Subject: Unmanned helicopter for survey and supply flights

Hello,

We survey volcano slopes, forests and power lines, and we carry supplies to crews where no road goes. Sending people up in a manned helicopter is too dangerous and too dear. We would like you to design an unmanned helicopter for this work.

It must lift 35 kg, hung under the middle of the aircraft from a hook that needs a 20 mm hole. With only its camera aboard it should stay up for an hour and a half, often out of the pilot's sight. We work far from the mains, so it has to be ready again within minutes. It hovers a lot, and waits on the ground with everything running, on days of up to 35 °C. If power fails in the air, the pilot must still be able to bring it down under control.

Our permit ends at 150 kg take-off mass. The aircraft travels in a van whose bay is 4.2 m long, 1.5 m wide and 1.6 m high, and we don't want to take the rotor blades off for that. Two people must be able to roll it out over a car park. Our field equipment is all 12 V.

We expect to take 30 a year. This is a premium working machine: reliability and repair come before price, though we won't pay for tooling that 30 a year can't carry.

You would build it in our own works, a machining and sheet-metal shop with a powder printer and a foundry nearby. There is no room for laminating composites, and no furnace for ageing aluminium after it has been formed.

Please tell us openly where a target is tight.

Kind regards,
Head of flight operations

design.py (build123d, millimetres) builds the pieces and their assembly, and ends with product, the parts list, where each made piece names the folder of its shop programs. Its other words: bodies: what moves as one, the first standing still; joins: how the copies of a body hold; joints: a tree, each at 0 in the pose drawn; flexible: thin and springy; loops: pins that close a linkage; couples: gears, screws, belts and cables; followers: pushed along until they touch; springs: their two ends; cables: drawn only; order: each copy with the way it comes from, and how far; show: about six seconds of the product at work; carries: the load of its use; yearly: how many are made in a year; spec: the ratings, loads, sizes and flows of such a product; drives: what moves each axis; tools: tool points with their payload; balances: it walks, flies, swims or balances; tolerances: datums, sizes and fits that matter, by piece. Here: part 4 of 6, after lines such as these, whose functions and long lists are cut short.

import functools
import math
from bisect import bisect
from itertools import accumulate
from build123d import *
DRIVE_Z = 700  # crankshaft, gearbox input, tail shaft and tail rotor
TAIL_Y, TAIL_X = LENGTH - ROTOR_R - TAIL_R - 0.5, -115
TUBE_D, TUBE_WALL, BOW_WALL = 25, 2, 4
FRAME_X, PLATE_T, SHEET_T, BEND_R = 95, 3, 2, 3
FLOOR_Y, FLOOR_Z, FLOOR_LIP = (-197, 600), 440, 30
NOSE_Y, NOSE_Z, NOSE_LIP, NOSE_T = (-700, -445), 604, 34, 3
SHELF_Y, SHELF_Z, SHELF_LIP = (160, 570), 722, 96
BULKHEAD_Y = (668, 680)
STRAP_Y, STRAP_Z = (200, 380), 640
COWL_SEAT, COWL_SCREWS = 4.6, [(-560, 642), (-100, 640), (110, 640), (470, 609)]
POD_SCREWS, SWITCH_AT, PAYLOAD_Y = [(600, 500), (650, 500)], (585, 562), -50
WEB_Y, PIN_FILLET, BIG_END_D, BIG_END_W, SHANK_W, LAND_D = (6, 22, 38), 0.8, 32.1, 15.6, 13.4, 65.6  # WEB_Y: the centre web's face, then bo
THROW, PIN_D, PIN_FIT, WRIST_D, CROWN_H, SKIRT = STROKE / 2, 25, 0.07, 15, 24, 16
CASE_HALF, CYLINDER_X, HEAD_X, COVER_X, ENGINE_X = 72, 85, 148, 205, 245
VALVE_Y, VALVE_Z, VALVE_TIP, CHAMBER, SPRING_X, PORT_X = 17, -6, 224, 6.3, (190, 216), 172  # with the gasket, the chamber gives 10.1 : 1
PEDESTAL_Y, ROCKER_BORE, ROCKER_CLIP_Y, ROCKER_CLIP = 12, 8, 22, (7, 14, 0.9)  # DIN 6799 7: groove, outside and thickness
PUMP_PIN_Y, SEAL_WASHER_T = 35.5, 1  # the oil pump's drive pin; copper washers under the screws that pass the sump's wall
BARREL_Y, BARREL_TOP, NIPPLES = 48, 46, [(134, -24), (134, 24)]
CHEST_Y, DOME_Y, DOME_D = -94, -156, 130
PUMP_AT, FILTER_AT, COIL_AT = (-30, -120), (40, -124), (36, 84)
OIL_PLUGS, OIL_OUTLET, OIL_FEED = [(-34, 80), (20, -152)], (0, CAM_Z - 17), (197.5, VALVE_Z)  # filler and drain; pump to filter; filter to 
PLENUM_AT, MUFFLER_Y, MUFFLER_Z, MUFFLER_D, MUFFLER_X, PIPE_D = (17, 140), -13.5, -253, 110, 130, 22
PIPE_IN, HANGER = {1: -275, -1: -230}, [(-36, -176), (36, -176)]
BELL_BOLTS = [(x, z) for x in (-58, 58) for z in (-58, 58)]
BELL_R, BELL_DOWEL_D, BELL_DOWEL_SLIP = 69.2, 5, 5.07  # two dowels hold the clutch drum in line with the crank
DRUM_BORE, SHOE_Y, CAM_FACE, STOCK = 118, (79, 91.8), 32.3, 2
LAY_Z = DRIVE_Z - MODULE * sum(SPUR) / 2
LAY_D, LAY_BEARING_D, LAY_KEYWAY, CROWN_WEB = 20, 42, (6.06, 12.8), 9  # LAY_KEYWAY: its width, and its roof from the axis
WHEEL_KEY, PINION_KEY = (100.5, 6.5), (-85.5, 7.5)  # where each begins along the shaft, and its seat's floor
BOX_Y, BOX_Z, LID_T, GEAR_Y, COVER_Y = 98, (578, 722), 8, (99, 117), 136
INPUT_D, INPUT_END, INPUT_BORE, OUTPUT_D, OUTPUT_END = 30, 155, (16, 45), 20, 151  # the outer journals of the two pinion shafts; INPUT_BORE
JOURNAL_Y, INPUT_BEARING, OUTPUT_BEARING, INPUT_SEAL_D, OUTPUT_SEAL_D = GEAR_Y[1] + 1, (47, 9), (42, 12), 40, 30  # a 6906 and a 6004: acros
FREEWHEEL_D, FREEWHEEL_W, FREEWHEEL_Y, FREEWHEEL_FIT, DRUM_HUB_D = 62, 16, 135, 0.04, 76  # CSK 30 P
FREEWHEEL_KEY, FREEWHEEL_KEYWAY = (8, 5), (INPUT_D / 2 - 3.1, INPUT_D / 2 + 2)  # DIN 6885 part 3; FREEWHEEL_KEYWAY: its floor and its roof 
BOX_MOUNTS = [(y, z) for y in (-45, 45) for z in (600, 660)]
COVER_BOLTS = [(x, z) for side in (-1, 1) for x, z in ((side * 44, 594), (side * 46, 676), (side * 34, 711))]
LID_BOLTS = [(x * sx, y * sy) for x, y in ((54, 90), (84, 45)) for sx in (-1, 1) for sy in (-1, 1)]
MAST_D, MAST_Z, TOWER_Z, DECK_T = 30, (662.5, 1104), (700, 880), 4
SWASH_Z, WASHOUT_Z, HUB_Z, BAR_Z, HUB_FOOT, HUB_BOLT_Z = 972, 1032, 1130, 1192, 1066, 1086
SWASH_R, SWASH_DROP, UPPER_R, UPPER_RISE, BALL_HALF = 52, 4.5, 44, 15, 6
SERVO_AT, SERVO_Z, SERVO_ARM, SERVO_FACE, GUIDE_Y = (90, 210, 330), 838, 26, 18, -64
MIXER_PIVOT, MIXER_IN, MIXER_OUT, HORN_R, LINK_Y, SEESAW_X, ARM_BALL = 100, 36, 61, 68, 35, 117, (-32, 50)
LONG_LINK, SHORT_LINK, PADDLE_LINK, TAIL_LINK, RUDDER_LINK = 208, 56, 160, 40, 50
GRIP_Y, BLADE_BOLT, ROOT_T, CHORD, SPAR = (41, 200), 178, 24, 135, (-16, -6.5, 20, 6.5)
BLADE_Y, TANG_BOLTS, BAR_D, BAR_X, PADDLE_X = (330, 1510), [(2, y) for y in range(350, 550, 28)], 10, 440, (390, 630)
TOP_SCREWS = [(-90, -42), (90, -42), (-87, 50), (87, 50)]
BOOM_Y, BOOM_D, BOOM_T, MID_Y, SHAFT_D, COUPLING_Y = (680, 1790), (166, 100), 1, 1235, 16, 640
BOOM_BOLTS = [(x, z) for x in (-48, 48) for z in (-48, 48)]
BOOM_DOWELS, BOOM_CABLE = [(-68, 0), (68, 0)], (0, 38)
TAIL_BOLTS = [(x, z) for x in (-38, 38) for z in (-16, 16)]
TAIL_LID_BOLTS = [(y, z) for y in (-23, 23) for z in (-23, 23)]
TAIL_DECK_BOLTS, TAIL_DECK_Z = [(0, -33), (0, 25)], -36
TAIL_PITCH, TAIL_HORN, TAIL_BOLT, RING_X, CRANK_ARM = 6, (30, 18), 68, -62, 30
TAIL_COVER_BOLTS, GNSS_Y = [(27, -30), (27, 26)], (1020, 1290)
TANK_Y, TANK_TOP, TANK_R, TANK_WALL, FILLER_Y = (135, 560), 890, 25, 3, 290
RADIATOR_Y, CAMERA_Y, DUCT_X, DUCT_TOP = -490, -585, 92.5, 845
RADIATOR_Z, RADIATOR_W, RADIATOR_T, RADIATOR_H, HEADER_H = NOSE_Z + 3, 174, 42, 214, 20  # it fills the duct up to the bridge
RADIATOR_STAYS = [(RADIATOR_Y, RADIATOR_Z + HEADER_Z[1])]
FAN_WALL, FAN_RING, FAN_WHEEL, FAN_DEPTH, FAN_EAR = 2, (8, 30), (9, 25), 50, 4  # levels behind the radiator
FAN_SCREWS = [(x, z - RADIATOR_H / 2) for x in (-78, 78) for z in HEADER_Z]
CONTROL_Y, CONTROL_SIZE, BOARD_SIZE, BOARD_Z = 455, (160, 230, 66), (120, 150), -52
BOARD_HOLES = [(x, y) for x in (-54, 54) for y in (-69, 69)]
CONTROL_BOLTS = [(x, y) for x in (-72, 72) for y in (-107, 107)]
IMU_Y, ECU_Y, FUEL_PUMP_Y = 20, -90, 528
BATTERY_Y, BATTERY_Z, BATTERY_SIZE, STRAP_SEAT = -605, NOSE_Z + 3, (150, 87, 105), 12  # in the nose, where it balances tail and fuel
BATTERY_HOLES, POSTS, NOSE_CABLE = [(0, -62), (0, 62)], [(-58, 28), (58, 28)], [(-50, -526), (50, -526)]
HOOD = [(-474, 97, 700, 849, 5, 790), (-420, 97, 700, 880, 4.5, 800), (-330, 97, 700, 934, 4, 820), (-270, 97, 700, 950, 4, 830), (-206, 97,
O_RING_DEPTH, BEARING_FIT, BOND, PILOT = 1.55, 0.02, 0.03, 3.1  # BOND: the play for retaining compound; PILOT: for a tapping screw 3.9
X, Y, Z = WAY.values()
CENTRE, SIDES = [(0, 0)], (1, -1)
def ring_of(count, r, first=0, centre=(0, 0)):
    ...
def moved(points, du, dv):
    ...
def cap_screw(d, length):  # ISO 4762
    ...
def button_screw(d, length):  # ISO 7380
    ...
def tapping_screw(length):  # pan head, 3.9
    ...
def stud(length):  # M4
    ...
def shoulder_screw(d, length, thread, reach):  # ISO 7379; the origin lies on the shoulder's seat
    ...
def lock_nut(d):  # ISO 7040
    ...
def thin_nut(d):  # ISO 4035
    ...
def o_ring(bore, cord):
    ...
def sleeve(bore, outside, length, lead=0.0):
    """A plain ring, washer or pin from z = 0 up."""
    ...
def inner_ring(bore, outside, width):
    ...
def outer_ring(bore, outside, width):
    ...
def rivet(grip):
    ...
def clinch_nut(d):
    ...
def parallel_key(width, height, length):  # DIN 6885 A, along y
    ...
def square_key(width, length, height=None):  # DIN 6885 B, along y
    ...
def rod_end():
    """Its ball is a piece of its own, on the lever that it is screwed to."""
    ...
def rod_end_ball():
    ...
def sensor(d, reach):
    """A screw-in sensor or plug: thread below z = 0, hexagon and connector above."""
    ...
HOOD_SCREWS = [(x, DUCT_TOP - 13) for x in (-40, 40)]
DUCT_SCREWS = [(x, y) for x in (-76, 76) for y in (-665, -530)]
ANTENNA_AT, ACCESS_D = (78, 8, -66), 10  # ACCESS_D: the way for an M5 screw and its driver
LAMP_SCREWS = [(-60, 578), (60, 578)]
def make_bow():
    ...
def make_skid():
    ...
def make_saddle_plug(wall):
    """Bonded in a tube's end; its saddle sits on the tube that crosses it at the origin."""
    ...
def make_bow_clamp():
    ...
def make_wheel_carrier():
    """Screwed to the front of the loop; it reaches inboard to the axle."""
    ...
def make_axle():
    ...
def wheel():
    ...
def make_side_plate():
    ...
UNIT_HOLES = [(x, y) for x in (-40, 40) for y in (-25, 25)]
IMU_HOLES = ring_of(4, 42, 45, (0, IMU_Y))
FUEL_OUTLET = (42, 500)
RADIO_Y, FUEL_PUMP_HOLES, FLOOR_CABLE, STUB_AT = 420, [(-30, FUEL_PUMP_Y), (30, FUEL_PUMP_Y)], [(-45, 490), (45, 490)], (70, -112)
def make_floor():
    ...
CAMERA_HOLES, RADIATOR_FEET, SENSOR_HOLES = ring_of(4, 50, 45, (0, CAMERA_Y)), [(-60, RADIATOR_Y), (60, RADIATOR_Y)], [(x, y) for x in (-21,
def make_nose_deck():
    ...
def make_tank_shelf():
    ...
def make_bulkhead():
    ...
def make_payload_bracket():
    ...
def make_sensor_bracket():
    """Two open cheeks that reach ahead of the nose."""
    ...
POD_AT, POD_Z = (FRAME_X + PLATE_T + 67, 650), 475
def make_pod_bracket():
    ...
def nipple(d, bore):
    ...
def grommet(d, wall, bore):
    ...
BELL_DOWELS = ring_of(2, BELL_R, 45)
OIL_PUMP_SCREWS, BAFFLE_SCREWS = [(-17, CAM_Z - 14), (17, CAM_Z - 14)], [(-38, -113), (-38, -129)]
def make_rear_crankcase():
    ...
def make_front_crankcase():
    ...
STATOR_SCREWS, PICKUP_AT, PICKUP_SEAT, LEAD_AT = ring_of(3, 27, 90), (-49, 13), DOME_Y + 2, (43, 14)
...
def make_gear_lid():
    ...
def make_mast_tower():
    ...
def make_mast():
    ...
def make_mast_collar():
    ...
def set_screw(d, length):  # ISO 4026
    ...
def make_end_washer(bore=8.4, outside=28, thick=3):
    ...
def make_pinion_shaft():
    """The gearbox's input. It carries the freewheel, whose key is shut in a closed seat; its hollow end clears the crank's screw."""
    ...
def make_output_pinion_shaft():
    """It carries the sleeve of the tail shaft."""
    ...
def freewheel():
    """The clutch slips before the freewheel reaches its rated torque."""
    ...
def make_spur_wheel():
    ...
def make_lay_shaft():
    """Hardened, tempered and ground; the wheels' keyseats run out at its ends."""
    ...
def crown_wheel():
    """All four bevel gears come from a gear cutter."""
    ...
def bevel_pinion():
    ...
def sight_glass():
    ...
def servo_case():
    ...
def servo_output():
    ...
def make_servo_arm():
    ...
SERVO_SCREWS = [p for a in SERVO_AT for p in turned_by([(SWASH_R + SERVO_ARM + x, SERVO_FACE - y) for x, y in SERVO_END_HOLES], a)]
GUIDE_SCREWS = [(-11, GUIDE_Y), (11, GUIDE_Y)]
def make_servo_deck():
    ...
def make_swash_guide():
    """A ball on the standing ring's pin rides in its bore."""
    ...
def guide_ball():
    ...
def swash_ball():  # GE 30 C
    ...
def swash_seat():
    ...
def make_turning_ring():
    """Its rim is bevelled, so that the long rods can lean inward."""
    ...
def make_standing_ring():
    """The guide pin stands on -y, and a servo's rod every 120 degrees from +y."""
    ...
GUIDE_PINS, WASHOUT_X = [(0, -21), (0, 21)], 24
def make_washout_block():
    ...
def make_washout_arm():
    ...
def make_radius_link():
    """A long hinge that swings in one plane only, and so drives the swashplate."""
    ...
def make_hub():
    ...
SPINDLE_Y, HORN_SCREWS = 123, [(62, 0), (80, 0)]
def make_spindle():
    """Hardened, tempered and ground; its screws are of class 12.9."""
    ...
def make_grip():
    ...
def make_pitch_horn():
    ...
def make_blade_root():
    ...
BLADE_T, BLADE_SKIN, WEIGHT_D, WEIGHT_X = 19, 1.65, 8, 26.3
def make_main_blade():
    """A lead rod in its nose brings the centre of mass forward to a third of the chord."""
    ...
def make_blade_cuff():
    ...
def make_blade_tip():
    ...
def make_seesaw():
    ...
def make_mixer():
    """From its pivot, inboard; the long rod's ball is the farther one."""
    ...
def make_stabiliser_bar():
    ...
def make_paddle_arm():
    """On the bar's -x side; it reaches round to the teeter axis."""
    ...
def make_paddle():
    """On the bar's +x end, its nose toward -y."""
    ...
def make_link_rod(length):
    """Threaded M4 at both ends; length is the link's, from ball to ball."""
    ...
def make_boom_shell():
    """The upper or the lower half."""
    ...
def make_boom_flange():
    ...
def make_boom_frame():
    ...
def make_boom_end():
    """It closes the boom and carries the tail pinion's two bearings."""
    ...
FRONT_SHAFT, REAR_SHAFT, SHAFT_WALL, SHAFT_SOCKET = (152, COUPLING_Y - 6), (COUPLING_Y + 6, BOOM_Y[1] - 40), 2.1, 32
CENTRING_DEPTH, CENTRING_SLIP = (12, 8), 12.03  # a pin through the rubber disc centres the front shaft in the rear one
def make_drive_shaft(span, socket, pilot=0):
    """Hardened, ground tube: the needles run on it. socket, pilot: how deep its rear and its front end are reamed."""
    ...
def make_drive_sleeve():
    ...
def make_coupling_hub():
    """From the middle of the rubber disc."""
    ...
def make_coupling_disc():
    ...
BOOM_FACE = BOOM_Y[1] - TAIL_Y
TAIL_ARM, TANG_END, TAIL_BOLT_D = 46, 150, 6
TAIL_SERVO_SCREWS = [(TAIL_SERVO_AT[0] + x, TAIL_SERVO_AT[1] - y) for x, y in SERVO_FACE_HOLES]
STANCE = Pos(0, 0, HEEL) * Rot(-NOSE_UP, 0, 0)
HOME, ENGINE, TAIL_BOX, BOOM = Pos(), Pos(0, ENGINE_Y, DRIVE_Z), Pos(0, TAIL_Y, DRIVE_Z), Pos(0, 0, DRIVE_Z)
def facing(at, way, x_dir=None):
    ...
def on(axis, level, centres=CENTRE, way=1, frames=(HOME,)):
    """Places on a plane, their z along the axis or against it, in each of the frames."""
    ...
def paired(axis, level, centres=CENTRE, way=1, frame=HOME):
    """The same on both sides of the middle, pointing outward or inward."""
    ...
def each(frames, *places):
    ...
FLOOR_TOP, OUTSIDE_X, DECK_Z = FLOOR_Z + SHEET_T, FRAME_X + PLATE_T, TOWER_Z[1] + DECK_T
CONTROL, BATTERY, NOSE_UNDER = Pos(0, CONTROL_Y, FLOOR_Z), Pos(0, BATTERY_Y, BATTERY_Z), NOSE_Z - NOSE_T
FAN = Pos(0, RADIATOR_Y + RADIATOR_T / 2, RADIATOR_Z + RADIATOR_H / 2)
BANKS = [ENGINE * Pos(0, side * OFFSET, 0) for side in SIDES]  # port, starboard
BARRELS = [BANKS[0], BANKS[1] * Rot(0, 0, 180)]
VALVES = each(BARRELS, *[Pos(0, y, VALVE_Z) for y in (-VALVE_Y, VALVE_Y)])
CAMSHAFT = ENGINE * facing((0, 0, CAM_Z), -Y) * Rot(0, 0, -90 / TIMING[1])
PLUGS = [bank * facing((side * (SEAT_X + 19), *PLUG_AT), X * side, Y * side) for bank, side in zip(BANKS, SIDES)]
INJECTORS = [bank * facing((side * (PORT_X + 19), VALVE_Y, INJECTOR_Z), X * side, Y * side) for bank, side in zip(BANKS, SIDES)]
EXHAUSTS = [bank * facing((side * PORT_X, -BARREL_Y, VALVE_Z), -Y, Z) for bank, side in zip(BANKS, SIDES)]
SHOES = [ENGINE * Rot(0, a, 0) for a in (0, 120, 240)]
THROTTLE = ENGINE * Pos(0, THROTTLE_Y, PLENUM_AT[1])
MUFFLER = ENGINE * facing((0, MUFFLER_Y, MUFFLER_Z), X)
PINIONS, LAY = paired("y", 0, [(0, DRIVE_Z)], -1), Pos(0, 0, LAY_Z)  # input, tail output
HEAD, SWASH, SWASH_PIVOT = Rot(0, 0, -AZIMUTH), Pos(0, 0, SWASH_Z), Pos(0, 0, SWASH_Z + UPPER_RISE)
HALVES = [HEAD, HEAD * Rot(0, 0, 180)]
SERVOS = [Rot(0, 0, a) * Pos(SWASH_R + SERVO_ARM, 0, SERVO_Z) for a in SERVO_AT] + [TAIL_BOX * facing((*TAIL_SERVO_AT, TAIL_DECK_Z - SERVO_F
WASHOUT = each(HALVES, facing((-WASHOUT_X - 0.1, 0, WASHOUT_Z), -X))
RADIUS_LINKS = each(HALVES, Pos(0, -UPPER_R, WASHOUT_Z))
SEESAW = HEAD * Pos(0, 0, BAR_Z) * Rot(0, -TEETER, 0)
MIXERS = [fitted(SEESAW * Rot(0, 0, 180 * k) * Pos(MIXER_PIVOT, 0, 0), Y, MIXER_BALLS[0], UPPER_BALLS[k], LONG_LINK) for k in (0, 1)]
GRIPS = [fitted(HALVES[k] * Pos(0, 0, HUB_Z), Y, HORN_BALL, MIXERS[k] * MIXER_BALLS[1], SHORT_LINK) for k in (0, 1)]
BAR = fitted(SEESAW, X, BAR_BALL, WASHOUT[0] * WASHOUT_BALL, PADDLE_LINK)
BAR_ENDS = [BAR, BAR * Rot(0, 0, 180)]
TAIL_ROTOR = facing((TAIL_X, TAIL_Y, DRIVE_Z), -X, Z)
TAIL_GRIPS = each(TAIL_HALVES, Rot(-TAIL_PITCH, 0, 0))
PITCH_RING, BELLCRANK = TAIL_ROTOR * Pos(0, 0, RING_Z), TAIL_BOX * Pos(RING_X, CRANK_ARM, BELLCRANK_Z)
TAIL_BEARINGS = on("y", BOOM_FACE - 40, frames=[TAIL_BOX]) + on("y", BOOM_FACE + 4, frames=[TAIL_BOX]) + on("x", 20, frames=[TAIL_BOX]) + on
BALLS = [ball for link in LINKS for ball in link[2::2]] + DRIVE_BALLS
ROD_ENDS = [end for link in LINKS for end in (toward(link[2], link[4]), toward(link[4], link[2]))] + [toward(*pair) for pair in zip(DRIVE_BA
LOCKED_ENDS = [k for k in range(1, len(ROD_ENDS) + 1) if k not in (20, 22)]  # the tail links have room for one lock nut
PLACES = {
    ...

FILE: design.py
    "Spring retainer": on("x", SPRING_X[1], frames=VALVES),
    "Valve clip": on("x", SPRING_X[1] + 3, frames=VALVES),
    "Generator rotor": [ENGINE],
    "Generator stator": [ENGINE],
    "Stator screw, thread lock": on("y", -112, STATOR_SCREWS, 1, [ENGINE]),
    "Lead grommet": on("y", DOME_Y + 10, [LEAD_AT], -1, [ENGINE]),
    "Oil pump": [ENGINE],
    "Oil pump rotor": [CAMSHAFT],
    "Oil pump pin": on("x", -9, [(0, -PUMP_PIN_Y)], 1, [CAMSHAFT]),
    "Oil pump washer": on("y", CASE_HALF, OIL_PUMP_SCREWS, 1, [ENGINE]),
    "Oil pump screw": on("y", CASE_HALF + SEAL_WASHER_T, OIL_PUMP_SCREWS, 1, [ENGINE]),
    "Baffle": [ENGINE],
    "Baffle nut": on("y", CASE_HALF - 8, BAFFLE_SCREWS, -1, [ENGINE]),
    "Baffle washer": on("y", CASE_HALF, BAFFLE_SCREWS, 1, [ENGINE]),
    "Baffle screw": on("y", CASE_HALF + SEAL_WASHER_T, BAFFLE_SCREWS, 1, [ENGINE]),

    "Oil filter": on("y", CHEST_Y - 6, [FILTER_AT], -1, [ENGINE]),
    "Oil nipple": on("y", CASE_HALF, [OIL_OUTLET], 1, [ENGINE]) + [p for bank, side in zip(BANKS, SIDES) for p in on("y", BARREL_Y, [(side * OIL_FEED[0], OIL_FEED[1])], 1, [bank])],
    "Oil filler": on("y", CHEST_Y - 6, OIL_PLUGS[:1], -1, [ENGINE]),
    "Water pump": [ENGINE],
    "Ignition coil": [ENGINE],
    "Accessory screw": on("y", CHEST_Y - 14, PUMP_SCREWS + COIL_SCREWS, -1, [ENGINE]),
    "Crank pickup": on("y", PICKUP_SEAT, [PICKUP_AT], -1, [ENGINE]),
    "Spark plug": PLUGS,
    "Plug cap": each(PLUGS, Pos(0, 0, 28)),
    "Water nipple": on("z", BARREL_TOP, NIPPLES, 1, BARRELS),
    "Intake manifold": [ENGINE],
    "Port seal": [bank * Pos(side * PORT_X, VALVE_Y, BARREL_TOP + O_RING_DEPTH / 2) for bank, side in zip(BANKS, SIDES)],
    "Manifold screw": [p for bank, side in zip(BANKS, SIDES) for p in on("z", BARREL_TOP + 8, [(side * x, y) for x, y in INTAKE_SCREWS], 1, [bank])],
    "Injector": INJECTORS,
    "Injector seal": each(INJECTORS, Pos(0, 0, -3)),
    "Injector screw": on("z", 3, [(INJECTOR_EAR, 0)], 1, INJECTORS),
    "Throttle body": [THROTTLE],
    "Butterfly": [THROTTLE * Pos(0, 20, 0)],
    "Throttle seal": on("y", -O_RING_DEPTH / 2, frames=[THROTTLE]),
    "Throttle screw": on("y", 4, THROTTLE_SCREWS, 1, [THROTTLE]),
    "Air filter": [THROTTLE * Pos(0, 40, 0)],
    "Port exhaust pipe": [ENGINE],
    "Starboard exhaust pipe": [ENGINE],
    "Exhaust outlet": [ENGINE],
    "Exhaust flange": EXHAUSTS,
    "Exhaust gasket": each(EXHAUSTS, Pos(0, 0, -1.5)),
    "Exhaust screw": [p for bank, side in zip(BANKS, SIDES) for p in on("y", -BARREL_Y - 4, [(side * x, z) for x, z in EXHAUST_SCREWS], -1, [bank])],
    "Muffler shell": [MUFFLER],
    "Muffler wall": each([MUFFLER], *[Pos(0, 0, x) for x in (-MUFFLER_X, -41.5, 40)]),
    "Muffler end": [MUFFLER * Pos(0, 0, MUFFLER_X - 1.5)],
    "Muffler hanger": on("y", -12, CENTRE, -1, [ENGINE]),
    "Hanger screw": on("y", -15, HANGER, -1, [ENGINE]),
    # Clutch and main gearbox
    "Shoe carrier": [ENGINE],
    "Clutch shoe": SHOES,
    "Clutch lining": SHOES,
    "Garter spring": on("y", SHOE_Y[1] - 3.6, frames=[ENGINE]),
    "Shoe cover": on("y", 92, frames=[ENGINE]),
    "Clutch drum": [ENGINE],
    "Freewheel": each(PINIONS[:1], Pos(0, 0, FREEWHEEL_Y)),
    "Freewheel key": [PINIONS[0] * facing((0, FREEWHEEL_KEYWAY[0], FREEWHEEL_Y + FREEWHEEL_W), Y)],
    "Engine plate": on("y", CASE_HALF + 8, CENTRE, -1, [ENGINE]),
    "Bell screw": on("y", CASE_HALF + 5, BELL_SCREWS, -1, [ENGINE]),
    "Bell dowel": on("y", CASE_HALF - 8, BELL_DOWELS, 1, [ENGINE]),
    "Engine screw": on("y", CASE_HALF + 8, BELL_BOLTS, 1, [ENGINE]),
    "Gear case": [HOME],
    "Mount screw, thread lock": paired("x", OUTSIDE_X, BOX_MOUNTS),
    "Clutch housing": [HOME],
    "Tail gear cover": [HOME],
    "Cover screw": paired("y", BOX_Y + 10, COVER_BOLTS),
    "Cover dowel": paired("y", BOX_Y - 8, COVER_DOWELS) + on("z", BOX_Z[1] - 8, LID_DOWELS),
    "Gear lid": [HOME],
    "Lid screw": on("z", BOX_Z[1] + LID_T, LID_BOLTS),
    "Breather": on("z", BOX_Z[1] + LID_T, [BREATHER_AT]),
    "Rotor pickup": on("y", COVER_Y, [SPEED_AT]),
    "Drain plug": on("z", DRAIN_Z, CENTRE, -1) + on("y", CHEST_Y - 6, OIL_PLUGS[1:], -1, [ENGINE]),
    "Sight glass": on("x", 90, [(0, SIGHT_Z)]),
    "Pinion shaft": PINIONS[:1],
    "Output pinion shaft": PINIONS[1:],
    "Pinion bearing outer": each(PINIONS, Pos(0, 0, 89)),
    "Pinion bearing inner": each(PINIONS, Pos(0, 0, 89)),
    "Input bearing outer": each(PINIONS[:1], Pos(0, 0, JOURNAL_Y)),
    "Input bearing inner": each(PINIONS[:1], Pos(0, 0, JOURNAL_Y)),
    "Input seal": each(PINIONS[:1], Pos(0, 0, JOURNAL_Y + INPUT_BEARING[1] + 1)),
    "Cover bearing outer": each(PINIONS[1:], Pos(0, 0, JOURNAL_Y)),
    "Cover bearing inner": each(PINIONS[1:], Pos(0, 0, JOURNAL_Y)),
    "Shaft seal": each(PINIONS[1:], Pos(0, 0, COVER_Y - 5)),
    "Lay shaft": [LAY],
    "Lay key": [LAY * Rot(0, 0, a) * Pos(0, *WHEEL_KEY) for a in (180, 0)],
    "Pinion key": [LAY * Pos(0, *PINION_KEY)],
    "Lay bearing outer": paired("y", 86, [(0, LAY_Z)]),
    "Lay bearing inner": paired("y", 86, [(0, LAY_Z)]),
    "Spur wheel": [LAY * facing((0, 0, 0), Y * way, Z) for way in SIDES],
    "Lay washer": paired("y", GEAR_Y[1], [(0, LAY_Z)]),
    "Lay screw, thread lock": paired("y", GEAR_Y[1] + 3, [(0, LAY_Z)]),
    "Bevel pinion": [LAY * facing((0, 0, 0), -Y, Z)],
    "Crown wheel": [HEAD * LAY],
    "Mast": [HEAD],
    "Mast key": on("x", MAST_D / 2 - 4, [(0, MAST_Z[0] + 3)], 1, [HEAD]),
    "Mast washer": [Pos(0, 0, MAST_Z[0] - 3.5)],
    "Mast screw, thread lock": on("z", MAST_Z[0] - 3.5, CENTRE, -1),
    "Mast tower": [HOME],
    "Tower screw": on("z", BOX_Z[1] + LID_T + 8, TOWER_BOLTS),
    "Mast bearing outer": [Pos(0, 0, z) for z in (TOWER_Z[0], TOWER_Z[1] - 13)],
    "Mast bearing inner": [Pos(0, 0, z) for z in (TOWER_Z[0], TOWER_Z[1] - 13)],
    "Mast collar": [HEAD * Pos(0, 0, TOWER_Z[1])],
    "Collar screw, thread lock": on("x", MAST_D / 2 + 8, [(0, TOWER_Z[1] + 11)], 1, [HEAD]),
    # Servos, swashplate and rotor head
    "Servo deck": [Pos(0, 0, TOWER_Z[1])],
    "Deck nut": on("z", TOWER_Z[1], TOP_SCREWS, -1),
    "Deck screw": on("z", DECK_Z, DECK_BOLTS),
    "Servo case": SERVOS[:3],
    "Servo output": SERVOS[:3],
    "Tail servo case": SERVOS[3:],
    "Tail servo output": SERVOS[3:],
    "Servo screw": on("z", DECK_Z, SERVO_SCREWS) + on("z", TAIL_DECK_Z - DECK_T, TAIL_SERVO_SCREWS, -1, [TAIL_BOX]),
    "Servo arm": on("y", BALL_HALF, frames=SERVOS),
    "Arm washer": on("y", BALL_HALF, CENTRE, -1, SERVOS),
    "Arm screw, thread lock": on("y", BALL_HALF - 0.8, CENTRE, -1, SERVOS),
    "Swash guide": [HOME],
    "Guide screw": on("z", TOWER_Z[1], GUIDE_SCREWS, -1),
    "Swash ball": [SWASH_PIVOT],
    "Swash seat": [SWASH_PIVOT],
    "Turning ring": [HEAD * SWASH],
    "Swash bearing inner": [SWASH * Pos(0, 0, -9)],
    "Swash bearing outer": [SWASH * Pos(0, 0, -9)],
    "Standing ring": [SWASH],
    "Guide ball": on("y", GUIDE_Y, [(0, SWASH_Z - SWASH_DROP)]),
    "Guide pin": on("y", BALL_HALF - SWASH_R, [(0, SWASH_Z - SWASH_DROP)], -1),
    "Washout block": [HEAD * Pos(0, 0, WASHOUT_Z)],
    "Washout arm": WASHOUT,
    "Washout pivot": each(WASHOUT, Pos(0, 0, -0.1)),
    "Radius link": RADIUS_LINKS,
    "Link pivot": on("x", -WASHOUT_X - 0.1, frames=RADIUS_LINKS),
    "Hub": [HEAD],
    "Hub bolt": on("x", 21, [(0, HUB_BOLT_Z)], 1, [HEAD]),
    "Hub nut": on("x", -21, [(0, HUB_BOLT_Z)], -1, [HEAD]),
    "Washout pin": on("z", HUB_FOOT + 12, GUIDE_PINS, -1, [HEAD]),
    "Spindle": [HEAD * Pos(0, 0, HUB_Z)],
    "Flap damper": on("y", 24, [(0, HUB_Z)], 1, HALVES),
    "Grip shim": on("y", 40, [(0, HUB_Z)], 1, HALVES),
    "Grip": GRIPS,
    "Grip bearing outer": each(GRIPS, *on("y", GRIP_Y[0]), *on("y", 101)),
    "Grip bearing inner": each(GRIPS, *on("y", GRIP_Y[0]), *on("y", 101)),
    "Thrust shim": on("y", 110, frames=GRIPS),
    "Thrust bearing seat": on("y", 111, frames=GRIPS),
    "Thrust bearing race": on("y", 115, frames=GRIPS),
    "Spindle washer": on("y", SPINDLE_Y, frames=GRIPS),
    "Spindle screw, thread lock": on("y", SPINDLE_Y + 6, frames=GRIPS),
    "Pitch horn": GRIPS,
    "Horn screw, thread lock": on("x", 28, HORN_SCREWS, 1, GRIPS),
    "Blade root": GRIPS,
    "Blade cuff": GRIPS,
    "Main blade": GRIPS,
    "Nose weight": on("y", BLADE_Y[0] + 0.5, [(WEIGHT_X, 0)], 1, GRIPS),
    "Blade tip": GRIPS,
    "Tang pin": on("z", -9, TANG_BOLTS, 1, GRIPS),
    "Blade bolt": on("z", 22, [(0, BLADE_BOLT)], 1, GRIPS),
    "Blade nut": on("z", -22, [(0, BLADE_BOLT)], -1, GRIPS),
    "Seesaw": [SEESAW],
    "Teeter pivot": paired("y", 12, frame=SEESAW),
    "Mixer": MIXERS,
    "Mixer pivot": on("y", 12, frames=MIXERS),
    "Bar bearing outer": paired("x", SEESAW_X - 5, frame=SEESAW),
    "Bar bearing inner": paired("x", SEESAW_X - 5, frame=SEESAW),
    "Stabiliser bar": [BAR],
    "Paddle arm": BAR_ENDS,
    "Paddle": BAR_ENDS,
    "Bar pin": on("z", -9, [(-SEESAW_X - 8, 0), (PADDLE_X[0] - 7, 0)], 1, BAR_ENDS),
    "Rod end": ROD_ENDS,
    "Rod end ball": BALLS,
    "Rod nut": [ROD_ENDS[k - 1] * Pos(0, 0, 18) for k in LOCKED_ENDS],
    "Ball screw, thread lock": each(BALLS, Pos(0, 0, BALL_HALF)),
    "Servo rod": ROD_ENDS[0:6:2],
    "Long rod": ROD_ENDS[6:10:2],
    "Pitch stud": each(ROD_ENDS[10:14:2], Pos(0, 0, SHORT_LINK - 9)),
    "Paddle rod": ROD_ENDS[14:18:2],
    "Tail stud": each(ROD_ENDS[18:22:2], Pos(0, 0, TAIL_LINK - 9)),
    "Rudder stud": each(ROD_ENDS[22:23], Pos(0, 0, RUDDER_LINK - 9)),
    "Radius stud": each(ROD_ENDS[24:], Pos(0, 0, 38)),
    # Tail
    "Drive sleeve": [BOOM],
    "Front drive shaft": [BOOM],
    "Rear drive shaft": [BOOM],
    "Shaft pin": on("x", -13, [(y, DRIVE_Z) for y in (144, FRONT_SHAFT[0] + 16, FRONT_SHAFT[1] - 16, REAR_SHAFT[0] + 16)]),
    "Pinion shaft pin": on("x", -8, [(REAR_SHAFT[1] - 16, DRIVE_Z)]),
    "Coupling hub": [Pos(0, COUPLING_Y, DRIVE_Z) * Rot(0, 0, a) for a in (180, 0)],
    "Coupling pin": on("y", 14, ring_of(2, 20, 45), -1, [Pos(0, COUPLING_Y, DRIVE_Z) * Rot(0, 0, a) for a in (180, 0)]),
    "Coupling disc": on("y", COUPLING_Y, [(0, DRIVE_Z)]),
    "Centring pin": on("y", FRONT_SHAFT[1] - CENTRING_DEPTH[0], frames=[BOOM]),
    "Boom shell": [BOOM, BOOM * Rot(0, 180, 0)],
    "Boom flange": [BOOM],
    "Boom frame": [BOOM],
    "Boom end": [BOOM],
    "Boom screw": on("y", BULKHEAD_Y[0], BOOM_BOLTS, -1, [BOOM]),
    "Boom dowel": on("y", BOOM_Y[0] - 10, BOOM_DOWELS, 1, [BOOM]),
    "Needle bearing": on("y", BOOM_Y[0], frames=[BOOM]) + on("y", MID_Y, frames=[BOOM]),
    "Tail pinion shaft": [TAIL_BOX],
    "Tail bearing outer": TAIL_BEARINGS,
    "Tail bearing inner": TAIL_BEARINGS,
    "Tail pinion": on("y", 0, CENTRE, -1, [TAIL_BOX]),
    "Tail gear": [TAIL_ROTOR * Pos(0, 0, TAIL_X)],
    "Gear pin": on("x", -8, [(-26, 0)], 1, [TAIL_BOX]) + on("x", -8, [(0, TAIL_X + 24)], 1, [TAIL_ROTOR]),
    "Tail case": [TAIL_BOX],
    "Tail case screw": on("y", BOOM_FACE + 6, TAIL_BOLTS, 1, [TAIL_BOX]),
    "Tail lid": [TAIL_BOX],
    "Tail lid screw": on("x", -34, TAIL_LID_BOLTS, -1, [TAIL_BOX]),
    "Tail rotor shaft": [TAIL_ROTOR],
    "Slider key": on("x", 3.5, [(0, -64)], 1, [TAIL_ROTOR]),
    "Tail hub": [TAIL_ROTOR],
    "Tail hub pin": on("y", -12, frames=[TAIL_ROTOR]),
    "Tail grip": TAIL_GRIPS,
    "Tail grip bearing outer": each(TAIL_GRIPS, *on("x", 14), *on("x", 35)),
    "Tail grip bearing inner": each(TAIL_GRIPS, *on("x", 14), *on("x", 35)),
    "Tail thrust shim": on("x", TAIL_ARM - 6, frames=TAIL_GRIPS),
    "Tail thrust seat": on("x", TAIL_ARM - 5, frames=TAIL_GRIPS),
    "Tail thrust race": on("x", TAIL_ARM - 3.5, frames=TAIL_GRIPS),
    "Tail grip washer": on("x", TAIL_ARM, frames=TAIL_GRIPS),
    "Tail grip screw, thread lock": on("x", TAIL_ARM + 1, frames=TAIL_GRIPS),
    "Tail blade": TAIL_GRIPS,
    "Tail tang": TAIL_GRIPS,
    "Tail blade bolt": on("z", -11.5, [(TAIL_BOLT, 0)], -1, TAIL_GRIPS),
    "Tail blade nut": on("z", 11.5, [(TAIL_BOLT, 0)], 1, TAIL_GRIPS),
    "Pitch slider": [TAIL_ROTOR],
    "Slider bearing inner": [PITCH_RING * Pos(0, 0, -3.5)],
    "Slider bearing outer": [PITCH_RING * Pos(0, 0, -3.5)],
    "Pitch ring": [PITCH_RING],
    "Ball stud": on("x", -21, CENTRE, -1, [PITCH_RING]),
    "Bellcrank": [BELLCRANK],
    "Bellcrank pivot": on("z", 8, CENTRE, -1, [BELLCRANK]),
    "Tail deck": [TAIL_BOX * Pos(0, 0, TAIL_DECK_Z - DECK_T)],
    "Tail guard": [TAIL_BOX],
    "Guard screw": on("z", TAIL_DECK_Z - DECK_T - 8, TAIL_DECK_BOLTS, -1, [TAIL_BOX]),
    "Whip antenna": [TAIL_BOX * Pos(*ANTENNA_AT)],
    "Whip screw": on("x", 10, [(0, -7), (0, 7)], 1, [TAIL_BOX * Pos(*ANTENNA_AT)]),
    "Tail cover": [HOME],
    "Fin": [HOME],
    "Tail cap": [HOME],
    "Tail cover screw": on("z", 36, TAIL_COVER_BOLTS, 1, [TAIL_BOX]),
    "Antenna tray": [HOME],
    "GNSS antenna": [Pos(0, y, DRIVE_Z + 92) for y in GNSS_Y],
    "GNSS screw": on("z", DRIVE_Z + 88, [(x, y) for y in GNSS_Y for x in (-20, 20)], -1),
    # Fuel, cooling and electrics
    "Fuel tank": [HOME],
    "Filler cap": [Pos(0, FILLER_Y, TANK_TOP + 52)],
    "Tank bush": on("z", SHELF_Z - 10 + TANK_WALL, [FUEL_OUTLET], -1),
    "Fuel nipple": on("z", SHELF_Z - 13, [FUEL_OUTLET], -1),
    "Tank strap": [Pos(0, y, 0) for y in STRAP_Y],
    "Strap screw": paired("x", OUTSIDE_X + 1, [(y, STRAP_Z) for y in STRAP_Y]),
    "Fuel pump": [Pos(0, FUEL_PUMP_Y, FLOOR_TOP)],
    "Engine controller": [Pos(0, ECU_Y, FLOOR_TOP)],
    "Radio": [Pos(0, RADIO_Y, FLOOR_TOP)],
    "Unit screw, thread lock": on("z", FLOOR_Z, moved(UNIT_HOLES, 0, ECU_Y) + moved(UNIT_HOLES, 0, RADIO_Y) + FUEL_PUMP_HOLES + IMU_HOLES, -1) + on("z", FLOOR_TOP + 16, IMU_HOLES),
    "Damper": on("z", FLOOR_TOP, IMU_HOLES),
    "Inertial unit": [Pos(0, IMU_Y, FLOOR_TOP + 14)],
    "Battery": [BATTERY],
    "Battery strap": [BATTERY],
    "Battery pad": [BATTERY * Pos(0, 0, BATTERY_SIZE[2] - 2)],
    "Battery insert": on("z", STRAP_SEAT, BATTERY_HOLES, 1, [BATTERY]),
    "Battery screw": on("z", STRAP_SEAT + SHEET_T, BATTERY_HOLES, 1, [BATTERY]),
    "Terminal fuse": on("z", BATTERY_SIZE[2] + 8, POSTS[:1], 1, [BATTERY]),
    "Terminal screw": on("z", BATTERY_SIZE[2] + 24, POSTS[:1], 1, [BATTERY]),
    "Minus screw": on("z", BATTERY_SIZE[2] + 8, POSTS[1:], 1, [BATTERY]),  # the lugs under it are not drawn
    "Control box": [CONTROL],
    "Control box screw": on("z", SHEET_T, CONTROL_BOLTS, 1, [CONTROL]),
    "Control board": [CONTROL * Pos(0, 0, BOARD_Z)],
    "Board screw": on("z", BOARD_Z + 1.6, BOARD_HOLES, 1, [CONTROL]),
    "Grommet": on("z", FLOOR_Z, FLOOR_CABLE),
    "Nose grommet": on("z", NOSE_UNDER, NOSE_CABLE),
    "Stop button": on("x", OUTSIDE_X, [SWITCH_AT]),
    "Master switch": on("x", -OUTSIDE_X, [SWITCH_AT], -1),
    "Switch nut": paired("x", FRAME_X, [SWITCH_AT], -1),
    "Radiator": [Pos(0, RADIATOR_Y, RADIATOR_Z)],
    "Radiator foot": on("z", NOSE_Z, RADIATOR_FEET) + paired("x", RADIATOR_W / 2, RADIATOR_STAYS),
    "Radiator screw, thread lock": on("z", NOSE_UNDER, RADIATOR_FEET, -1) + paired("x", DUCT_X, RADIATOR_STAYS),
    "Fan shroud": [FAN],
    "Fan impeller": [FAN],
    "Fan screw, thread lock": on("y", FAN_EAR, FAN_SCREWS, 1, [FAN]),
    "Camera base": [Pos(0, CAMERA_Y, NOSE_UNDER)],
    "Camera turret": [Pos(0, CAMERA_Y, NOSE_UNDER)],
    "Camera screw": on("z", NOSE_Z, CAMERA_HOLES),
    "Pilot camera": [HOME],
    "Pilot camera screw": paired("x", 35, [(-832, 532), (-832, 568)]),
    "Link radome": [Pos(*POD_AT, POD_Z)],
    "Radome screw": on("z", POD_Z + PLATE_T, moved([(0, -30), (0, 30)], *POD_AT)),
    "Antenna nut": [Pos(*STUB_AT, FLOOR_TOP)],
    "Stub antenna": [Pos(*STUB_AT, FLOOR_Z)],
    "Lamp housing": [HOME],
    "Lamp screw": on("y", BULKHEAD_Y[1] + 3, LAMP_SCREWS),
    "Status lamp": [HOME],
    # Cowling
    "Radiator duct": [HOME],
    "Duct screw": on("z", NOSE_UNDER, DUCT_SCREWS, -1),
    "Hood": [HOME],
    "Hood screw": on("y", HOOD[0][0] - 2, HOOD_SCREWS, -1),
    "Port nose cowl": [HOME],
    "Port engine cowl": [HOME],
    "Port rear cowl": [HOME],
    "Starboard nose cowl": [HOME],
    "Starboard engine cowl": [HOME],
    "Starboard rear cowl": [HOME],
    "Cowl screw": paired("x", OUTSIDE_X + COWL_SEAT, COWL_SCREWS),
    "Port top cover": [HOME],
    "Starboard top cover": [HOME],
    "Top cover screw": on("z", DECK_Z + 4, TOP_SCREWS),
}


def copies(shape, places):
    return [STANCE * place * shape for place in places]


if __name__ == "__main__":
    assembly = Compound(children=[
        # Landing gear
        *copies(make_bow(), PLACES["Bow"]),  # Bow
        *copies(make_skid(), PLACES["Skid"]),  # Skid
        *copies(make_saddle_plug(BOW_WALL), PLACES["Foot plug"]),  # Foot plug
        *copies(make_saddle_plug(TUBE_WALL), PLACES["Loop plug"]),  # Loop plug
        *copies(cap_screw(6, 16), PLACES["Foot screw"]),  # Foot screw
        *copies(button_screw(6, 40), PLACES["Loop screw"]),  # Loop screw
        *copies(make_bow_clamp(), PLACES["Bow clamp"]),  # Bow clamp
        *copies(cap_screw(6, 40), PLACES["Clamp screw"]),  # Clamp screw
        *copies(make_wheel_carrier(), PLACES["Wheel carrier"]),  # Wheel carrier
        *copies(button_screw(6, 40), PLACES["Carrier screw"]),  # Carrier screw
        *copies(make_axle(), PLACES["Axle"]),  # Axle
        *copies(wheel(), PLACES["Wheel"]),  # Wheel
        # Frame
        *copies(make_side_plate(), PLACES["Side plate"]),  # Side plate
        *copies(make_floor(), PLACES["Floor"]),  # Floor
        *copies(make_nose_deck(), PLACES["Nose deck"]),  # Nose deck
        *copies(make_tank_shelf(), PLACES["Tank shelf"]),  # Tank shelf
        *copies(make_bulkhead(), PLACES["Bulkhead"]),  # Bulkhead
        *copies(rivet(PLATE_T + SHEET_T), PLACES["Rivet"]),  # Rivet
        *copies(rivet(PLATE_T + NOSE_T), PLACES["Nose rivet"]),  # Nose rivet
        *copies(clinch_nut(5), PLACES["Plate nut"]),  # Plate nut
        *copies(clinch_nut(6), PLACES["Clinch nut"]),  # Clinch nut
        *copies(button_screw(6, 14), PLACES["Bulkhead screw"]),  # Bulkhead screw
        *copies(clinch_nut(5), PLACES["Shelf nut"]),  # Shelf nut
        *copies(button_screw(5, 8), PLACES["Shelf screw"]),  # Shelf screw
        *copies(make_payload_bracket(), PLACES["Payload bracket"]),  # Payload bracket
        *copies(cap_screw(6, 12), PLACES["Payload screw"]),  # Payload screw
        *copies(make_sensor_bracket(), PLACES["Sensor bracket"]),  # Sensor bracket
        *copies(clinch_nut(5), PLACES["Bracket nut"]),  # Bracket nut
        *copies(button_screw(5, 8), PLACES["Bracket screw"]),  # Bracket screw
        *copies(make_pod_bracket(), PLACES["Pod bracket"]),  # Pod bracket
        *copies(button_screw(5, 8), PLACES["Pod screw"]),  # Pod screw
        # Engine
        *copies(make_rear_crankcase(), PLACES["Rear crankcase"]),  # Rear crankcase
        *copies(make_front_crankcase(), PLACES["Front crankcase"]),  # Front crankcase
        *copies(make_front_cover(), PLACES["Front cover"]),  # Front cover
        *copies(cap_screw(6, 110), PLACES["Case screw"]),  # Case screw
        *copies(sleeve(0, 6, 16, 0.4), PLACES["Case dowel"]),  # Case dowel
        *copies(outer_ring(25, 52, 15), PLACES["Main bearing outer"]),  # Main bearing outer
        *copies(inner_ring(25, 52, 15), PLACES["Main bearing inner"]),  # Main bearing inner
        *copies(sleeve(25, 40, 7, 0.4), PLACES["Crank seal"]),  # Crank seal
        *copies(make_rear_crank(), PLACES["Rear crank"]),  # Rear crank
        *copies(make_front_crank(), PLACES["Front crank"]),  # Front crank
        *copies(make_centre_web(), PLACES["Centre web"]),  # Centre web
        *copies(square_key(6, 14), PLACES["Clutch key"]),  # Clutch key
        *copies(parallel_key(5, 5, 25), PLACES["Rotor key"]),  # Rotor key
        *copies(make_end_washer(), PLACES["Crank washer"]),  # Crank washer
        *copies(button_screw(8, 16), PLACES["Crank screw, thread lock"]),  # Crank screw, thread lock
        *copies(make_connecting_rod(), PLACES["Connecting rod"]),  # Connecting rod
        *copies(sleeve(PIN_D + PIN_FIT + 0.04, BIG_END_D, BIG_END_W, PIN_FILLET), PLACES["Big-end bearing"]),  # Big-end bearing
        *copies(sleeve(9, WRIST_D, 56, 0.4), PLACES["Piston pin"]),  # Piston pin
        *copies(make_pin_plug(), PLACES["Pin plug"]),  # Pin plug
        *copies(make_piston(), PLACES["Piston"]),  # Piston
        *copies(piston_ring(), PLACES["Piston ring"]),  # Piston ring
        *copies(make_cylinder(), PLACES["Cylinder"]),  # Cylinder
        *copies(make_head_gasket(), PLACES["Head gasket"]),  # Head gasket
        *copies(make_cylinder_head(), PLACES["Port head"]),  # Port head
        *copies(make_cylinder_head(-1), PLACES["Starboard head"]),  # Starboard head
        *copies(make_valve_seat(), PLACES["Valve seat"]),  # Valve seat
        *copies(make_valve_guide(), PLACES["Valve guide"]),  # Valve guide
        *copies(cap_screw(8, 140), PLACES["Head screw"]),  # Head screw
        *copies(make_rocker_cover(), PLACES["Rocker cover"]),  # Rocker cover
        *copies(make_cover_gasket(), PLACES["Cover gasket"]),  # Cover gasket
        *copies(button_screw(5, 12), PLACES["Rocker cover screw"]),  # Rocker cover screw
        *copies(make_camshaft(), PLACES["Camshaft"]),  # Camshaft
        *copies(make_cam(), PLACES["Cam"]),  # Cam
        *copies(make_cam_gear(), PLACES["Cam gear"]),  # Cam gear
        *copies(sleeve(0, 3, 26, 0.3), PLACES["Cam gear pin"]),  # Cam gear pin
        *copies(make_crank_gear(), PLACES["Crank gear"]),  # Crank gear
        *copies(make_pushrod(), PLACES["Pushrod"]),  # Pushrod
        *copies(make_tappet(), PLACES["Tappet"]),  # Tappet
        *copies(make_rocker(), PLACES["Rocker"]),  # Rocker
        *copies(set_screw(5, 12), PLACES["Lash screw"]),  # Lash screw
        *copies(thin_nut(5), PLACES["Lash nut"]),  # Lash nut
        *copies(make_rocker_shaft(), PLACES["Rocker shaft"]),  # Rocker shaft
        *copies(e_clip(*ROCKER_CLIP), PLACES["Rocker clip"]),  # Rocker clip
        *copies(make_valve(), PLACES["Valve"]),  # Valve
        *copies(make_valve_spring(), PLACES["Valve spring"]),  # Valve spring
        *copies(make_spring_retainer(), PLACES["Spring retainer"]),  # Spring retainer
        *copies(e_clip(4, 9, 0.7), PLACES["Valve clip"]),  # Valve clip
        *copies(generator_rotor(), PLACES["Generator rotor"]),  # Generator rotor
        *copies(generator_stator(), PLACES["Generator stator"]),  # Generator stator
        *copies(cap_screw(5, 30), PLACES["Stator screw, thread lock"]),  # Stator screw, thread lock
        *copies(grommet(11, 6, 6.8), PLACES["Lead grommet"]),  # Lead grommet
        *copies(oil_pump(), PLACES["Oil pump"]),  # Oil pump
        *copies(oil_pump_rotor(), PLACES["Oil pump rotor"]),  # Oil pump rotor
        *copies(sleeve(0, 3, 18, 0.3), PLACES["Oil pump pin"]),  # Oil pump pin
        *copies(sleeve(5.2, 9, SEAL_WASHER_T), PLACES["Oil pump washer"]),  # Oil pump washer
        *copies(cap_screw(5, 30), PLACES["Oil pump screw"]),  # Oil pump screw
        *copies(make_baffle(), PLACES["Baffle"]),  # Baffle
        *copies(clinch_nut(4), PLACES["Baffle nut"]),  # Baffle nut
        *copies(sleeve(4.2, 8, SEAL_WASHER_T), PLACES["Baffle washer"]),  # Baffle washer
        *copies(cap_screw(4, 12), PLACES["Baffle screw"]),  # Baffle screw
        *copies(oil_filter(), PLACES["Oil filter"]),  # Oil filter
        *copies(nipple(8, 4), PLACES["Oil nipple"]),  # Oil nipple

        *copies(sensor(12, 12), PLACES["Oil filler"]),  # Oil filler
        *copies(water_pump(), PLACES["Water pump"]),  # Water pump
        *copies(ignition_coil(), PLACES["Ignition coil"]),  # Ignition coil
        *copies(cap_screw(5, 14), PLACES["Accessory screw"]),  # Accessory screw
        *copies(sensor(10, 25), PLACES["Crank pickup"]),  # Crank pickup
        *copies(spark_plug(), PLACES["Spark plug"]),  # Spark plug
        *copies(plug_cap(), PLACES["Plug cap"]),  # Plug cap
        *copies(nipple(10, 7), PLACES["Water nipple"]),  # Water nipple
        *copies(make_intake_manifold(), PLACES["Intake manifold"]),  # Intake manifold
        *copies(o_ring(27, 2), PLACES["Port seal"]),  # Port seal
        *copies(cap_screw(5, 14), PLACES["Manifold screw"]),  # Manifold screw
        *copies(injector(), PLACES["Injector"]),  # Injector
        *copies(o_ring(9, 2), PLACES["Injector seal"]),  # Injector seal
        *copies(tapping_screw(13), PLACES["Injector screw"]),  # Injector screw
        *copies(throttle_body(), PLACES["Throttle body"]),  # Throttle body
        *copies(butterfly(), PLACES["Butterfly"]),  # Butterfly
        *copies(o_ring(44, 2), PLACES["Throttle seal"]),  # Throttle seal
        *copies(tapping_screw(13), PLACES["Throttle screw"]),  # Throttle screw
        *copies(air_filter(), PLACES["Air filter"]),  # Air filter
        *copies(make_exhaust_pipe(), PLACES["Port exhaust pipe"]),  # Port exhaust pipe
        *copies(make_exhaust_pipe(-1), PLACES["Starboard exhaust pipe"]),  # Starboard exhaust pipe
        *copies(make_tail_pipe(), PLACES["Exhaust outlet"]),  # Exhaust outlet
        *copies(make_exhaust_flange(), PLACES["Exhaust flange"]),  # Exhaust flange
        *copies(sleeve(21, 25.8, 1.5), PLACES["Exhaust gasket"]),  # Exhaust gasket
        *copies(cap_screw(5, 12), PLACES["Exhaust screw"]),  # Exhaust screw
        *copies(make_muffler_shell(), PLACES["Muffler shell"]),  # Muffler shell
        *copies(make_muffler_wall(), PLACES["Muffler wall"]),  # Muffler wall
        *copies(make_muffler_wall(1), PLACES["Muffler end"]),  # Muffler end
        *copies(make_muffler_hanger(), PLACES["Muffler hanger"]),  # Muffler hanger
        *copies(cap_screw(6, 14), PLACES["Hanger screw"]),  # Hanger screw
        # Clutch and main gearbox
        *copies(make_shoe_carrier(), PLACES["Shoe carrier"]),  # Shoe carrier
        *copies(make_clutch_shoe(), PLACES["Clutch shoe"]),  # Clutch shoe
        *copies(clutch_lining(), PLACES["Clutch lining"]),  # Clutch lining
        *copies(garter_spring(), PLACES["Garter spring"]),  # Garter spring
        *copies(make_shoe_cover(), PLACES["Shoe cover"]),  # Shoe cover
        *copies(make_clutch_drum(), PLACES["Clutch drum"]),  # Clutch drum
        *copies(freewheel(), PLACES["Freewheel"]),  # Freewheel
        *copies(square_key(FREEWHEEL_KEY[0], FREEWHEEL_W, FREEWHEEL_KEY[1]), PLACES["Freewheel key"]),  # Freewheel key
        *copies(make_engine_plate(), PLACES["Engine plate"]),  # Engine plate
        *copies(sleeve(0, BELL_DOWEL_D, 24, 0.5), PLACES["Bell dowel"]),  # Bell dowel
        *copies(cap_screw(5, 12), PLACES["Bell screw"]),  # Bell screw
        *copies(cap_screw(8, 20), PLACES["Engine screw"]),  # Engine screw
        *copies(make_gear_case(), PLACES["Gear case"]),  # Gear case
        *copies(button_screw(8, 14), PLACES["Mount screw, thread lock"]),  # Mount screw, thread lock
        *copies(make_clutch_housing(), PLACES["Clutch housing"]),  # Clutch housing
        *copies(make_tail_gear_cover(), PLACES["Tail gear cover"]),  # Tail gear cover
        *copies(cap_screw(6, 18), PLACES["Cover screw"]),  # Cover screw
        *copies(sleeve(0, 6, 16, 0.4), PLACES["Cover dowel"]),  # Cover dowel
        *copies(make_gear_lid(), PLACES["Gear lid"]),  # Gear lid
        *copies(cap_screw(5, 16), PLACES["Lid screw"]),  # Lid screw
        *copies(sensor(10, 8), PLACES["Breather"]),  # Breather
        *copies(sensor(10, 18), PLACES["Rotor pickup"]),  # Rotor pickup
        *copies(sensor(12, 12), PLACES["Drain plug"]),  # Drain plug
        *copies(sight_glass(), PLACES["Sight glass"]),  # Sight glass
        *copies(make_pinion_shaft(), PLACES["Pinion shaft"]),  # Pinion shaft
        *copies(make_output_pinion_shaft(), PLACES["Output pinion shaft"]),  # Output pinion shaft
        *copies(outer_ring(15, 32, 9), PLACES["Pinion bearing outer"]),  # Pinion bearing outer
        *copies(inner_ring(15, 32, 9), PLACES["Pinion bearing inner"]),  # Pinion bearing inner
        *copies(outer_ring(INPUT_D, *INPUT_BEARING), PLACES["Input bearing outer"]),  # Input bearing outer
        *copies(inner_ring(INPUT_D, *INPUT_BEARING), PLACES["Input bearing inner"]),  # Input bearing inner
        *copies(sleeve(INPUT_D, INPUT_SEAL_D, 5, 0.4), PLACES["Input seal"]),  # Input seal
        *copies(outer_ring(OUTPUT_D, *OUTPUT_BEARING), PLACES["Cover bearing outer"]),  # Cover bearing outer
        *copies(inner_ring(OUTPUT_D, *OUTPUT_BEARING), PLACES["Cover bearing inner"]),  # Cover bearing inner
        *copies(sleeve(OUTPUT_D, OUTPUT_SEAL_D, 5, 0.4), PLACES["Shaft seal"]),  # Shaft seal
        *copies(make_lay_shaft(), PLACES["Lay shaft"]),  # Lay shaft
        *copies(square_key(6, 16), PLACES["Lay key"]),  # Lay key
        *copies(parallel_key(6, 4, 28), PLACES["Pinion key"]),  # Pinion key
        *copies(outer_ring(LAY_D, LAY_BEARING_D, 12), PLACES["Lay bearing outer"]),  # Lay bearing outer
        *copies(inner_ring(LAY_D, LAY_BEARING_D, 12), PLACES["Lay bearing inner"]),  # Lay bearing inner
        *copies(make_spur_wheel(), PLACES["Spur wheel"]),  # Spur wheel
        *copies(make_end_washer(6.4, 26), PLACES["Lay washer"]),  # Lay washer
        *copies(cap_screw(6, 16), PLACES["Lay screw, thread lock"]),  # Lay screw, thread lock
        *copies(bevel_pinion(), PLACES["Bevel pinion"]),  # Bevel pinion
        *copies(crown_wheel(), PLACES["Crown wheel"]),  # Crown wheel
        *copies(make_mast(), PLACES["Mast"]),  # Mast
        *copies(parallel_key(8, 7, 32), PLACES["Mast key"]),  # Mast key
        *copies(make_end_washer(12.6, 42), PLACES["Mast washer"]),  # Mast washer
        *copies(cap_screw(12, 25), PLACES["Mast screw, thread lock"]),  # Mast screw, thread lock
        *copies(make_mast_tower(), PLACES["Mast tower"]),  # Mast tower
        *copies(cap_screw(6, 16), PLACES["Tower screw"]),  # Tower screw
        *copies(outer_ring(30, 55, 13), PLACES["Mast bearing outer"]),  # Mast bearing outer
        *copies(inner_ring(30, 55, 13), PLACES["Mast bearing inner"]),  # Mast bearing inner
        *copies(make_mast_collar(), PLACES["Mast collar"]),  # Mast collar
        *copies(set_screw(6, 8), PLACES["Collar screw, thread lock"]),  # Collar screw, thread lock
        # Servos, swashplate and rotor head
        *copies(make_servo_deck(), PLACES["Servo deck"]),  # Servo deck
        *copies(clinch_nut(5), PLACES["Deck nut"]),  # Deck nut
        *copies(button_screw(5, 12), PLACES["Deck screw"]),  # Deck screw
        *copies(servo_case(), PLACES["Servo case"]),  # Servo case
        *copies(servo_output(), PLACES["Servo output"]),  # Servo output
        *copies(servo_case(), PLACES["Tail servo case"]),  # Tail servo case
        *copies(servo_output(), PLACES["Tail servo output"]),  # Tail servo output
        *copies(button_screw(4, 10), PLACES["Servo screw"]),  # Servo screw
        *copies(make_servo_arm(), PLACES["Servo arm"]),  # Servo arm
        *copies(sleeve(4.3, 9, 0.8), PLACES["Arm washer"]),  # Arm washer
        *copies(button_screw(4, 10), PLACES["Arm screw, thread lock"]),  # Arm screw, thread lock
        *copies(make_swash_guide(), PLACES["Swash guide"]),  # Swash guide
        *copies(button_screw(4, 12), PLACES["Guide screw"]),  # Guide screw
        *copies(swash_ball(), PLACES["Swash ball"]),  # Swash ball
        *copies(swash_seat(), PLACES["Swash seat"]),  # Swash seat
        *copies(make_turning_ring(), PLACES["Turning ring"]),  # Turning ring
        *copies(inner_ring(55, 72, 9), PLACES["Swash bearing inner"]),  # Swash bearing inner
        *copies(outer_ring(55, 72, 9), PLACES["Swash bearing outer"]),  # Swash bearing outer
        *copies(make_standing_ring(), PLACES["Standing ring"]),  # Standing ring
        *copies(guide_ball(), PLACES["Guide ball"]),  # Guide ball
        *copies(shoulder_screw(5, 35, 4, 6), PLACES["Guide pin"]),  # Guide pin
        *copies(make_washout_block(), PLACES["Washout block"]),  # Washout block
        *copies(make_washout_arm(), PLACES["Washout arm"]),  # Washout arm
        *copies(shoulder_screw(5, 6, 4, 6), PLACES["Washout pivot"]),  # Washout pivot
        *copies(make_radius_link(), PLACES["Radius link"]),  # Radius link
        *copies(shoulder_screw(5, 30, 4, 5.5), PLACES["Link pivot"]),  # Link pivot
        *copies(make_hub(), PLACES["Hub"]),  # Hub
        *copies(cap_screw(8, 55), PLACES["Hub bolt"]),  # Hub bolt
        *copies(lock_nut(8), PLACES["Hub nut"]),  # Hub nut
        *copies(sleeve(0, 4, 60, 0.3), PLACES["Washout pin"]),  # Washout pin
        *copies(make_spindle(), PLACES["Spindle"]),  # Spindle
        *copies(sleeve(15, 30, 16, 0.5), PLACES["Flap damper"]),  # Flap damper
        *copies(sleeve(15.05, 20, 1), PLACES["Grip shim"]),  # Grip shim
        *copies(make_grip(), PLACES["Grip"]),  # Grip
        *copies(outer_ring(15, 32, 9), PLACES["Grip bearing outer"]),  # Grip bearing outer
        *copies(inner_ring(15, 32, 9), PLACES["Grip bearing inner"]),  # Grip bearing inner
        *copies(sleeve(25, 32, 1), PLACES["Thrust shim"]),  # Thrust shim
        *copies(sleeve(17, 32, 4), PLACES["Thrust bearing seat"]),  # Thrust bearing seat
        *copies(sleeve(15, 31.8, 8), PLACES["Thrust bearing race"]),  # Thrust bearing race
        *copies(make_end_washer(10.5, 28, 6), PLACES["Spindle washer"]),  # Spindle washer
        *copies(cap_screw(10, 25), PLACES["Spindle screw, thread lock"]),  # Spindle screw, thread lock
        *copies(make_pitch_horn(), PLACES["Pitch horn"]),  # Pitch horn
        *copies(cap_screw(5, 14), PLACES["Horn screw, thread lock"]),  # Horn screw, thread lock
        *copies(make_blade_root(), PLACES["Blade root"]),  # Blade root
        *copies(make_blade_cuff(), PLACES["Blade cuff"]),  # Blade cuff
        *copies(make_main_blade(), PLACES["Main blade"]),  # Main blade
        *copies(sleeve(0, WEIGHT_D, BLADE_Y[1] - BLADE_Y[0] - 1), PLACES["Nose weight"]),  # Nose weight
        *copies(make_blade_tip(), PLACES["Blade tip"]),  # Blade tip
        *copies(sleeve(0, 6, 18, 0.4), PLACES["Tang pin"]),  # Tang pin
        *copies(cap_screw(12, 60), PLACES["Blade bolt"]),  # Blade bolt
        *copies(lock_nut(12), PLACES["Blade nut"]),  # Blade nut
        *copies(make_seesaw(), PLACES["Seesaw"]),  # Seesaw
        *copies(shoulder_screw(6, 9.1, 5, 6), PLACES["Teeter pivot"]),  # Teeter pivot
        *copies(make_mixer(), PLACES["Mixer"]),  # Mixer
        *copies(shoulder_screw(6, 17.1, 5, 6), PLACES["Mixer pivot"]),  # Mixer pivot
        *copies(outer_ring(10, 19, 5), PLACES["Bar bearing outer"]),  # Bar bearing outer
        *copies(inner_ring(10, 19, 5), PLACES["Bar bearing inner"]),  # Bar bearing inner
        *copies(make_stabiliser_bar(), PLACES["Stabiliser bar"]),  # Stabiliser bar
        *copies(make_paddle_arm(), PLACES["Paddle arm"]),  # Paddle arm
        *copies(make_paddle(), PLACES["Paddle"]),  # Paddle
        *copies(sleeve(0, 3, 18, 0.3), PLACES["Bar pin"]),  # Bar pin
        *copies(rod_end(), PLACES["Rod end"]),  # Rod end
        *copies(rod_end_ball(), PLACES["Rod end ball"]),  # Rod end ball
        *copies(thin_nut(4), PLACES["Rod nut"]),  # Rod nut
        *copies(cap_screw(4, 18), PLACES["Ball screw, thread lock"]),  # Ball screw, thread lock
        *copies(make_link_rod(SWASH_Z - SWASH_DROP - SERVO_Z), PLACES["Servo rod"]),  # Servo rod
        *copies(make_link_rod(LONG_LINK), PLACES["Long rod"]),  # Long rod
        *copies(stud(SHORT_LINK - 18), PLACES["Pitch stud"]),  # Pitch stud
        *copies(make_link_rod(PADDLE_LINK), PLACES["Paddle rod"]),  # Paddle rod
        *copies(stud(TAIL_LINK - 18), PLACES["Tail stud"]),  # Tail stud
        *copies(stud(RUDDER_LINK - 18), PLACES["Rudder stud"]),  # Rudder stud
        *copies(stud(29), PLACES["Radius stud"]),  # Radius stud
        # Tail
        *copies(make_drive_sleeve(), PLACES["Drive sleeve"]),  # Drive sleeve
        *copies(make_drive_shaft(FRONT_SHAFT, CENTRING_DEPTH[0]), PLACES["Front drive shaft"]),  # Front drive shaft
        *copies(make_drive_shaft(REAR_SHAFT, SHAFT_SOCKET, CENTRING_DEPTH[1]), PLACES["Rear drive shaft"]),  # Rear drive shaft
        *copies(sleeve(0, 5, 26, 0.4), PLACES["Shaft pin"]),  # Shaft pin
        *copies(sleeve(0, 5, 16, 0.4), PLACES["Pinion shaft pin"]),  # Pinion shaft pin
        *copies(make_coupling_hub(), PLACES["Coupling hub"]),  # Coupling hub
        *copies(sleeve(0, 8, 18, 0.5), PLACES["Coupling pin"]),  # Coupling pin
        *copies(make_coupling_disc(), PLACES["Coupling disc"]),  # Coupling disc
        *copies(sleeve(0, 12, 30, 0.8), PLACES["Centring pin"]),  # Centring pin
        *copies(make_boom_shell(), PLACES["Boom shell"]),  # Boom shell
        *copies(make_boom_flange(), PLACES["Boom flange"]),  # Boom flange
        *copies(make_boom_frame(), PLACES["Boom frame"]),  # Boom frame
        *copies(make_boom_end(), PLACES["Boom end"]),  # Boom end
        *copies(cap_screw(6, 25), PLACES["Boom screw"]),  # Boom screw
        *copies(sleeve(0, 6, 20, 0.4), PLACES["Boom dowel"]),  # Boom dowel
        *copies(sleeve(SHAFT_D + 0.04, 22, 12), PLACES["Needle bearing"]),  # Needle bearing
